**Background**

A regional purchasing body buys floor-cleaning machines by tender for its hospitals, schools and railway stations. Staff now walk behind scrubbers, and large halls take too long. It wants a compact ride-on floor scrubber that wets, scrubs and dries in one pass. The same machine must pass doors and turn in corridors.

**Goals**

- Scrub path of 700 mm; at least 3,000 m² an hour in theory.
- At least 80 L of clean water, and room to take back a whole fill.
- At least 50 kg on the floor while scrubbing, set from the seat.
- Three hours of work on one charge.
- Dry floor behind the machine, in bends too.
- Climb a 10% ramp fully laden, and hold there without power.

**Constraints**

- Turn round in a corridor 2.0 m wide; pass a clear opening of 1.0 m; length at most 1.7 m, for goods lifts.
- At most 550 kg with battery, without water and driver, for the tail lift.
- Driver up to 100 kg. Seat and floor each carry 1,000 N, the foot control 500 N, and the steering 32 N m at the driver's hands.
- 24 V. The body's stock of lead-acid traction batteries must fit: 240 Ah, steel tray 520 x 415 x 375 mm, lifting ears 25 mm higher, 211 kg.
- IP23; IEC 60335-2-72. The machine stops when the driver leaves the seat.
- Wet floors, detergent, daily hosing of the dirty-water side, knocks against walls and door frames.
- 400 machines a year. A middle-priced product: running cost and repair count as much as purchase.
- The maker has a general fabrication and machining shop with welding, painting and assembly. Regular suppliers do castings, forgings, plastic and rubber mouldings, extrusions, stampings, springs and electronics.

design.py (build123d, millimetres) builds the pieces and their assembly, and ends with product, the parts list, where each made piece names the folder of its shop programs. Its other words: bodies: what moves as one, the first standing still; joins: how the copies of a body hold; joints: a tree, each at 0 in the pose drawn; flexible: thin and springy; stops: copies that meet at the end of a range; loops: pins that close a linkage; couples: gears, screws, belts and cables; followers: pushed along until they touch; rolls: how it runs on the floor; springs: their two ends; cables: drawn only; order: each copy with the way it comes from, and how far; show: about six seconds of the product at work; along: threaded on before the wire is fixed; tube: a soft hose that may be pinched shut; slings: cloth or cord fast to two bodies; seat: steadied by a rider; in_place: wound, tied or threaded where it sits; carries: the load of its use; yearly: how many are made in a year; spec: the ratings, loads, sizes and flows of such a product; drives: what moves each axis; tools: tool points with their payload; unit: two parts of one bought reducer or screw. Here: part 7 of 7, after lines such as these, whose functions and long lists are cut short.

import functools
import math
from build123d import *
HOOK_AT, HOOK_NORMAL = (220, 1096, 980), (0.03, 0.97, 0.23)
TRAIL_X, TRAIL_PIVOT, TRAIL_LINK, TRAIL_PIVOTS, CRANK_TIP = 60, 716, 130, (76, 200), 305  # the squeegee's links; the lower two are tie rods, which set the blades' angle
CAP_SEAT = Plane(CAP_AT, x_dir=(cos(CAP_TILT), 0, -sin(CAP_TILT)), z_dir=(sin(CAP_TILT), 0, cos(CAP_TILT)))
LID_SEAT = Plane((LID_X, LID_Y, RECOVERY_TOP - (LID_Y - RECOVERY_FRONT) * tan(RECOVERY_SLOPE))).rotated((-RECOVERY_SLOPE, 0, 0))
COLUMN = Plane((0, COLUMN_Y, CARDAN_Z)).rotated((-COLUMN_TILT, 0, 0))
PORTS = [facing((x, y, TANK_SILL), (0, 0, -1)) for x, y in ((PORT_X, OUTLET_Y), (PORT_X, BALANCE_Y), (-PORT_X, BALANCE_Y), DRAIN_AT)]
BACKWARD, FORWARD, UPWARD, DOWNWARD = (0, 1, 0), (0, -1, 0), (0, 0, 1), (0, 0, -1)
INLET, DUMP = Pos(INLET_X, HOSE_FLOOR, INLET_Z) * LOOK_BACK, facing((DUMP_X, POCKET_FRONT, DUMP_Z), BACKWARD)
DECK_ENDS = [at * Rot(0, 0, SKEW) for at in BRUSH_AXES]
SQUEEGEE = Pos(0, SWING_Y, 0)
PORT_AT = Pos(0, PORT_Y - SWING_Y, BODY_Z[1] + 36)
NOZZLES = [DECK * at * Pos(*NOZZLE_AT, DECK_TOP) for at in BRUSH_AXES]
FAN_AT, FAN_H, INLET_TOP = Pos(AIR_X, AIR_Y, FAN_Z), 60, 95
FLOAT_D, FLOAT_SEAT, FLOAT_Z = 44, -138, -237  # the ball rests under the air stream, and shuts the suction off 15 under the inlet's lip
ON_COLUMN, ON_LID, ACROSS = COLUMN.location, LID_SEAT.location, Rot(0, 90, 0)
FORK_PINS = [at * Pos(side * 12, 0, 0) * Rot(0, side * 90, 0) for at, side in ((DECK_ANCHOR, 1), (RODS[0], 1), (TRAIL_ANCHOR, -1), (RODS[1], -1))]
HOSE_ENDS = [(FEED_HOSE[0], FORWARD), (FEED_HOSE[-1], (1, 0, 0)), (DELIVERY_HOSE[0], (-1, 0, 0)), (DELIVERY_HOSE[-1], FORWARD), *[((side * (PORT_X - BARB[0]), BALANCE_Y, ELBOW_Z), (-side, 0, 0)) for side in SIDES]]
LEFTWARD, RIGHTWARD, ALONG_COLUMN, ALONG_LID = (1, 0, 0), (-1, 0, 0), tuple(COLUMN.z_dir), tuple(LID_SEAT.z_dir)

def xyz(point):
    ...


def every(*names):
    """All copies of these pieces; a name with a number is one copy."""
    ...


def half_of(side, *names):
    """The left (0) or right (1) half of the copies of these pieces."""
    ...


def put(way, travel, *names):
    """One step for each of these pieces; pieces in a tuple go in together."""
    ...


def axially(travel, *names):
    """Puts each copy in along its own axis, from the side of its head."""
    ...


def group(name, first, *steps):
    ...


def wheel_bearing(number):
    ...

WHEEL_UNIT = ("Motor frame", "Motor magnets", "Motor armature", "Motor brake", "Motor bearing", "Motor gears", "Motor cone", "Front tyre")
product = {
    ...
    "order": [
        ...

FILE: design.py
        *put(FORWARD, 420, "@skirt"),
        {"put": every("Edge trim"), "in_place": "opened"},
        *put(UPWARD, 20, "Cable clip", "Lead cleat", "Clip screw"),
        *put(DOWNWARD, 20, ("Cable bush-1", "Cable bush-2", "Cable bush-3")),
        # steering head
        *axially(40, "Taper cup"),
        *group("kingpin", ["Wheel plate"], put(UPWARD, 20, "Kingpin")),
        *group("motor wheel", WHEEL_UNIT, put(UPWARD, 150, "@kingpin", "Steering sprocket", "Wheel screw", "Stop screw", "Kingpin seal", "Taper cone-1"), put(DOWNWARD, 20, "Stop screw nut")),
        *put(DOWNWARD, 200, "@motor wheel"),
        *put(UPWARD, 100, "Taper cone-2", "Lock nut", "Steering switch"),
        *put(UPWARD, 150, "Kingpin liner"),
        # brush deck
        *group("lift frame", ["Lift tube"], put(LEFTWARD, 80, "Lift lever", "Lower link-1", "Link bush-1", "Link bush-5"), put(RIGHTWARD, 30, "Lower link-2", "Link bush-2", "Link bush-6")),
        *group("left upper link", ["Upper link-1"], put(LEFTWARD, 20, ("Link bush-3", "Link bush-7"))),
        *group("right upper link", ["Upper link-2"], put(RIGHTWARD, 20, ("Link bush-4", "Link bush-8"))),
        *[step for side, name in enumerate(("left hub", "right hub")) for step in group(name, half_of(side, "Brush hub"), put(UPWARD, 50, tuple(half_of(side, "Drive pin"))))],
        *group("deck", ["Deck"], put(UPWARD, 40, "Deck bracket", "Bracket screw", "Nozzle"), put(UPWARD, 200, "@lift frame", "@left upper link", "@right upper link"), axially(30, "Deck pivot", "Deck nut"),
               put(UPWARD, 100, *[tuple(half_of(side, "Brush gearbox", "Brush motor", "Brush spindle")) for side in (0, 1)]), axially(30, "Gearmotor screw"), axially(10, "Hub key"),
               put(UPWARD, 30, ("Motor plug-1", "Motor plug-2")),
               put(DOWNWARD, 70, "@left hub", "@right hub", "Hub washer", "Hub screw", *[tuple(half_of(side, "Brush back", "Bristles")) for side in (0, 1)]),
               *[put(end.x_axis.direction, 210, f"Splash band-{i + 1}", f"Band strap-{i + 1}") for i, end in enumerate(DECK_ENDS)],
               axially(20, "Strap screw", "Band latch", "Latch screw", "Apron", "Apron bar", "Apron screw")),
        *put(DOWNWARD, 400, "@deck"),
        *axially(30, "Leg pivot", "Leg nut"),
        *group("deck spring", ["Deck spring"], put(BACKWARD, 20, "Spring collar")),
        *put(UPWARD, 60, "@deck spring"),
        {"put": every("Deck eye bolt"), "path": [[0, 100, 0], [0, 0, 200]]},
        *put(UPWARD, 80, ("Actuator case-1", "Actuator rod-1")),
        # squeegee lift
        *[step for link, bush, way in (("Tie rod-1", 1, RIGHTWARD), ("Tie rod-2", 2, LEFTWARD), ("Trail crank-1", 3, RIGHTWARD), ("Trail link-1", 4, LEFTWARD))
          for step in group(link.lower(), [link], put(way, 20, (f"Trail bush-{bush}", f"Trail bush-{bush + 4}")))],
        *group("clevis", ["Swing clevis"], put(FORWARD, 20, "Roll pin", "Roll stop")),
        *group("linkage", ["Yoke"], put(BACKWARD, 50, "Roll boss"), axially(20, "Roll bush"), put(BACKWARD, 60, "@clevis"), put(FORWARD, 20, "Roll washer", "Roll circlip"),
               put(LEFTWARD, 30, "@tie rod-1", "@trail crank-1"), put(RIGHTWARD, 30, "@tie rod-2", "@trail link-1"), axially(30, "Yoke pivot")),
        {"put": ["@linkage"], "path": [[0, 190, 0], [0, 0, -300]]},
        *axially(30, "Lug pivot"),
        *put(DOWNWARD, 300, "Squeegee spring", "Spring washer", "Collar nut"),
        {"put": every("Trail eye bolt"), "path": [[0, -115, 0], [0, 0, -35], [0, 400, 0]]},
        *put(BACKWARD, 30, "Stop nut"),
        {"put": ["Actuator case-2", "Actuator rod-2"], "path": [[0, 0, -29], [0, 36, 0], [-TRAIL_X, 0, 0], [0, 400, 0]]},
        {"put": ["Clevis pin-1", "Clevis pin-2"], "path": [[35, 0, 0], [0, 0, 100]]},
        {"put": ["Clevis pin-3", "Clevis pin-4"], "path": [[35, 0, 0], [0, 0, -320]]},
        *[step for copy, at in zip(every("E-clip"), FORK_PINS) for step in put(at.y_axis.direction, 20, copy)],
        # rear wheels
        *[step for side, way in enumerate((LEFTWARD, RIGHTWARD)) for step in (
            *group(f"rear wheel {side + 1}", half_of(side, "Rear tyre", "Rear hub"), put(-Vector(way), 30, wheel_bearing(2 * side + 1)), put(way, 70, f"Wheel spacer-{side + 1}", wheel_bearing(2 * side + 2))),
            *put(way, 90, f"@rear wheel {side + 1}"))],
        *axially(30, "Axle washer", "Axle screw"),
        # pedal, column board and lower steering shaft
        *put(UPWARD, 60, "Spring seat", "Pedal spring"),
        *group("pedal", ["Pedal arm"], put(UPWARD, 20, "Pedal pad"), put(LEFTWARD, 20, "Pedal bush")),
        *put(UPWARD, 100, "@pedal"),
        *put(RIGHTWARD, 30, "Pedal pivot"),
        *put(DOWNWARD, 60, ("Sender body", "Sender plunger"), "Pedal switch"),
        *put(DOWNWARD, 20, ("Shaft bearing inner ring-1", "Shaft bearing outer ring-1")),
        *put(UPWARD, 100, "Shaft spacer"),
        *put(UPWARD, 20, ("Shaft bearing inner ring-2", "Shaft bearing outer ring-2")),
        {"put": every("Column board"), "path": [[0, 300, 0], [0, 0, 300]]},
        *put(UPWARD, 20, "Floor screw-4"),
        *put(DOWNWARD, 260, "Lower shaft"),
        *put(UPWARD, 130, "Shaft circlip"),
        *put(DOWNWARD, 40, "Small sprocket"),
        *put(FORWARD, 40, "Sprocket pin"),
        {"put": ["Chain-1"], "in_place": "opened"},
        *put(DOWNWARD, 120, "Shoe spacer", "Chain shoe", "Shoe washer-1", "Shoe bolt"),
        *[{"put": every(name), "path": [[0, 0, 20], [0, 52, 0], [0, 0, 200]]} for name in ("Shoe washer-2", "Shoe nut")],
        *put(FORWARD, 340, "Bumper"),
        *put(LEFTWARD, 40, "Bumper clamp-1"),
        *put(RIGHTWARD, 40, "Bumper clamp-2"),
        *axially(20, "Clamp screw"),
        # solution valve
        *put(DOWNWARD, 320, "Valve shield", "Shield screw"),
        {"put": ["Splitter-1"], "path": [[0, 0, -20], [0, -50, 0], [0, 0, -300]]},
        *put(DOWNWARD, 320, "Splitter screw"),
        {"put": every("Valve body", "Valve coil", "Strainer bowl"), "path": [[150, 0, 0], [0, 0, -280]]},
        *axially(20, "Valve screw"),
        *[{"put": [f"Small plug-{i}"], "path": path} for i, path in enumerate(([[15, 0, 0], [0, 0, 100]], [[-15, 0, 0], [0, 400, 0]], [[115, 0, 0], [0, 0, -320]]), 1)],
        {"put": every("Small hose clip"), "path": [[0, 20, 0], [0, 0, -30], [0, -90, 0], [0, 0, -300]]},
        *[{"put": every(name), "in_place": "threaded"} for name in ("Left brush hose", "Right brush hose")],
        # column
        *group("post", ["Post back"], put(LEFTWARD, 20, "Post side-1"), put(RIGHTWARD, 20, "Post side-2"), axially(10, "Cowl nut"), put(FORWARD, 20, "Electrics plate", "Control standoff"), put(ALONG_COLUMN, 20, "Column bush")),
        *put(UPWARD, 80, "@post"),
        *axially(20, "Column screw"),
        {"put": every("Loom trim"), "in_place": "opened"},
        {"put": every("Lower fork", "Cardan cross", "Upper fork"), "path": [[0, 0, 26], [0, -35, 0], [0, 0, 520]]},
        *put(ALONG_COLUMN, 520, "Upper shaft"),
        *axially(120, "Cardan pin"),
        *axially(30, "Contactor"),
        *put(FORWARD, 30, "Suction control", "Fuse box", "Current sensor", "Traction controller", "Device screw", "Control board", "Control board screw"),
        *group("cowl", ["Cowl"], axially(30, "Lip insert")),
        *put(FORWARD, 200, "@cowl"),
        *axially(30, "Cowl spacer", "Cowl washer", "Cowl screw"),
        *group("dashboard", ["Dashboard"], axially(-12, "Key standoff"), put(-COLUMN.z_dir, 20, "Key board", "Key board screw"), put(ALONG_COLUMN, 50, "Key film", "Display"), put(COLUMN.y_dir, 50, "Stop button"),
               put(LEFTWARD, 50, "Key switch", "Direction switch"), axially(40, "Panel nut")),
        *put(ALONG_COLUMN, 120, "@dashboard"),
        *axially(20, "Dashboard screw"),
        # solution tank
        *group("solution tank", ["Solution tank"], axially(20, "Hinge insert", "Port boss", "Tank tap", "Tank elbow"), put(CAP_SEAT.z_dir, 30, "Fill cap"),
               *[put(HOSE_ENDS[i - 1][1], 30, f"Hose clip-{i}") for i in (1, 5, 6)]),
        *put(UPWARD, 600, "@solution tank"),
        *axially(140, "Tank spacer", "Tank washer", "Tank bolt"),
        *[{"put": [f"Hose clip-{i}"], "path": [xyz(Vector(HOSE_ENDS[i - 1][1]) * 18), [0, 0, -320]]} for i in (2, 3, 4)],
        *[{"put": every(name), "in_place": "threaded"} for name in ("Feed hose", "Delivery hose", "Balance hose")],
        {"put": every("Cable tie"), "in_place": "tied"},
        # battery
        {"put": every("Battery tray", "Battery cells", "Battery plug"), "path": [[0, 0, 12], [0, 950, 0]]},  # hanging by its ears from a hoist, whose sling passes between the wings
        {"put": ["Bulkhead-1"], "path": [[0, 0, 45], [0, 450, 0]]},
        *put(BACKWARD, 400, "Bulkhead screw"),
        *put(UPWARD, 20, "Seat pad"),
        # recovery tank
        *group("lid", ["Lid"], put(-LID_SEAT.z_dir, 40, "Lid gasket", ("Float cage", "Float ball")), put(-LID_SEAT.z_dir, 150, "Float filter"), put(ALONG_LID, 30, "Hose cuff")),
        *group("cradle", ["Motor cradle"], axially(10, "Cover nut")),
        *group("suction unit", ["Suction motor", "Suction rotor"], put(DOWNWARD, 100, "Rubber buffer", "@cradle", "Buffer screw")),
        *group("motor cover", ["Motor cover"], put(FORWARD, 20, "Cover foam")),

        *group("recovery tank", ["Recovery tank"], axially(20, "Stay insert", "Cradle insert", "Small insert"), put(BACKWARD, 200, "Inlet boss", "Inlet elbow", "Dump spigot", "Wide hose clip-1", "Dump clip"),
               put(DOWNWARD, 20, "Wide hose clip-3"), put(HOOK_NORMAL, 20, "Hook"),
               axially(20, "Hook screw"), [{"put": ["@suction unit"], "path": [[0, 0, -20], [0, 200, 0]]}], axially(20, "Cradle screw"), put(LEFTWARD, 15, "Motor plug-3"), put(UPWARD, 30, "Wide hose clip-2"), put(ALONG_LID, 280, "@lid"),
               put(ALONG_LID, 60, "Long spacer", "Short spacer", "Lid clamp", "Long clamp screw", "Short clamp screw"),
               [{"put": every(name), "in_place": "threaded"} for name in ("Air hose", "Dump hose")], put(UPWARD, 26, "Dump plug"), put(BACKWARD, 40, "@motor cover", "Cover screw", "Exhaust duct")),
        *put(BACKWARD, 420, "@recovery tank"),
        *axially(20, "Stay screw"),
        # seat and hand wheel
        *group("hinge bracket", ["Hinge bracket"], put(LEFTWARD, 20, "Bracket stud")),
        *group("seat", ["Seat plate"], put(LEFTWARD, 30, "Seat stud"), put(UPWARD, 40, "Back plate", "Cable bush-4", "Seat spacer", ("Seat", "Seat pan", "Slide rails", "Slide lever")), axially(40, "Slide screw"),
               axially(8, "Seat bush"), put(DOWNWARD, 60, "Lead clamp", "@hinge bracket"), axially(30, "Seat pivot", "Seat nut"), put(LEFTWARD, 20, ("Stay rod", "Stay tube")), put(UPWARD, 20, "Stay clip")),
        {"put": ["@seat"], "path": [[0, 0, 60], [0, -60, 60], [0, 0, 400]]},
        {"put": every("Hinge screw"), "path": [[0, 0, 18], [0, -160, 0]]},  # driven with the seat tipped up
        *put(LEFTWARD, 10, "Wheel key"),
        *put(ALONG_COLUMN, 80, "Hand wheel", "Hand wheel screw"),
        # squeegee
        *group("swing arm", ["Swing arm"], put(UPWARD, 60, "Swing boss"), axially(20, "Swing bush"), put(DOWNWARD, 50, *[tuple(half_of(side, "Castor fork", "Castor wheel")) for side in (0, 1)]), axially(20, "Castor nut")),
        *put(BACKWARD, 60, "@swing arm"),
        *put(UPWARD, 90, "Swing pin"),
        *put(DOWNWARD, 20, "Swing nut"),
        *[step for i in range(1, 5) for step in group(f"roller {i}", [f"Roller-{i}"], put(UPWARD, 40, f"Roller sleeve-{i}"))],
        *group("latched band", ["Blade band-2"], put(BACKWARD, 20, "Blade latch")),
        *group("squeegee", ["Squeegee body"], put(FORWARD, 40, "Front blade", "Front band"), axially(20, "Blade screw"), put(BACKWARD, 40, "Rear blade", "Blade band-1", "@latched band"), axially(20, "Band screw"),
               put(UPWARD, 40, "@roller 1", "@roller 3"), put(DOWNWARD, 40, "@roller 2", "@roller 4"), axially(110, "Roller washer", "Roller bolt", "Roller nut")),
        *put(DOWNWARD, 140, "@squeegee"),
        *axially(30, "Star knob"),
        {"put": every("Suction hose"), "in_place": "threaded"},
        # the footboard goes on last, as after a repair
        {"put": every("Footboard"), "path": [[0, 0, 40], [680, 0, 0]]},
        *put(UPWARD, 20, tuple(copy for copy in every("Floor screw") if copy != "Floor screw-4")),
    ],
    "show": [
        {"move": {"deck lift": 22, "squeegee lift": 25.5, "left brush": 360, "right brush": -360, "suction fan": 360}, "seconds": 1.5},
        {"move": {"pedal": 10, "front wheel": 400, "left brush": 1200, "right brush": -1200, "suction fan": 1200}, "seconds": 1.5, "steady": True},
        {"move": {"lower shaft": 200, "squeegee": -14, "front wheel": 620, "left brush": 1920, "right brush": -1920, "suction fan": 1920}, "seconds": 1.3, "steady": True},
        {"move": {"lower shaft": 0, "squeegee": 0, "front wheel": 840, "left brush": 2640, "right brush": -2640, "suction fan": 2640}, "seconds": 1.3, "steady": True},
        {"move": {"pedal": 0, "deck lift": 0, "squeegee lift": 0}, "seconds": 1.2},
    ],
    "spec": {"size": [860, 1513, 1320], "grams": 441000, "volts": 24, "watts": 1880, "ip": 23, "run_hours": 3,
             "loads": [{"joint": "hand wheel", "newton_metres": 32}, {"joint": "pedal", "newtons": 500}],
             "flows": [*[{"of": "water", "bar": 0.1, "in": xyz(PORTS[0] * Pos(0, 0, -6)), "out": xyz(at * Pos(0, 0, -11)), "bore": 4} for at in NOZZLES],
                       {"of": "air", "bar": 0.16, "in": xyz(SQUEEGEE * PORT_AT * Pos(0, 0, -50)), "out": xyz(INLET * Pos(0, 0, -30)), "bore": 20},
                       {"of": "air", "bar": 0.16, "in": xyz(ON_LID * Pos(0, 0, FLOAT_SEAT - 10)), "out": xyz(FAN_AT * Pos(0, 0, INLET_TOP - 10)), "bore": 20}]},
}
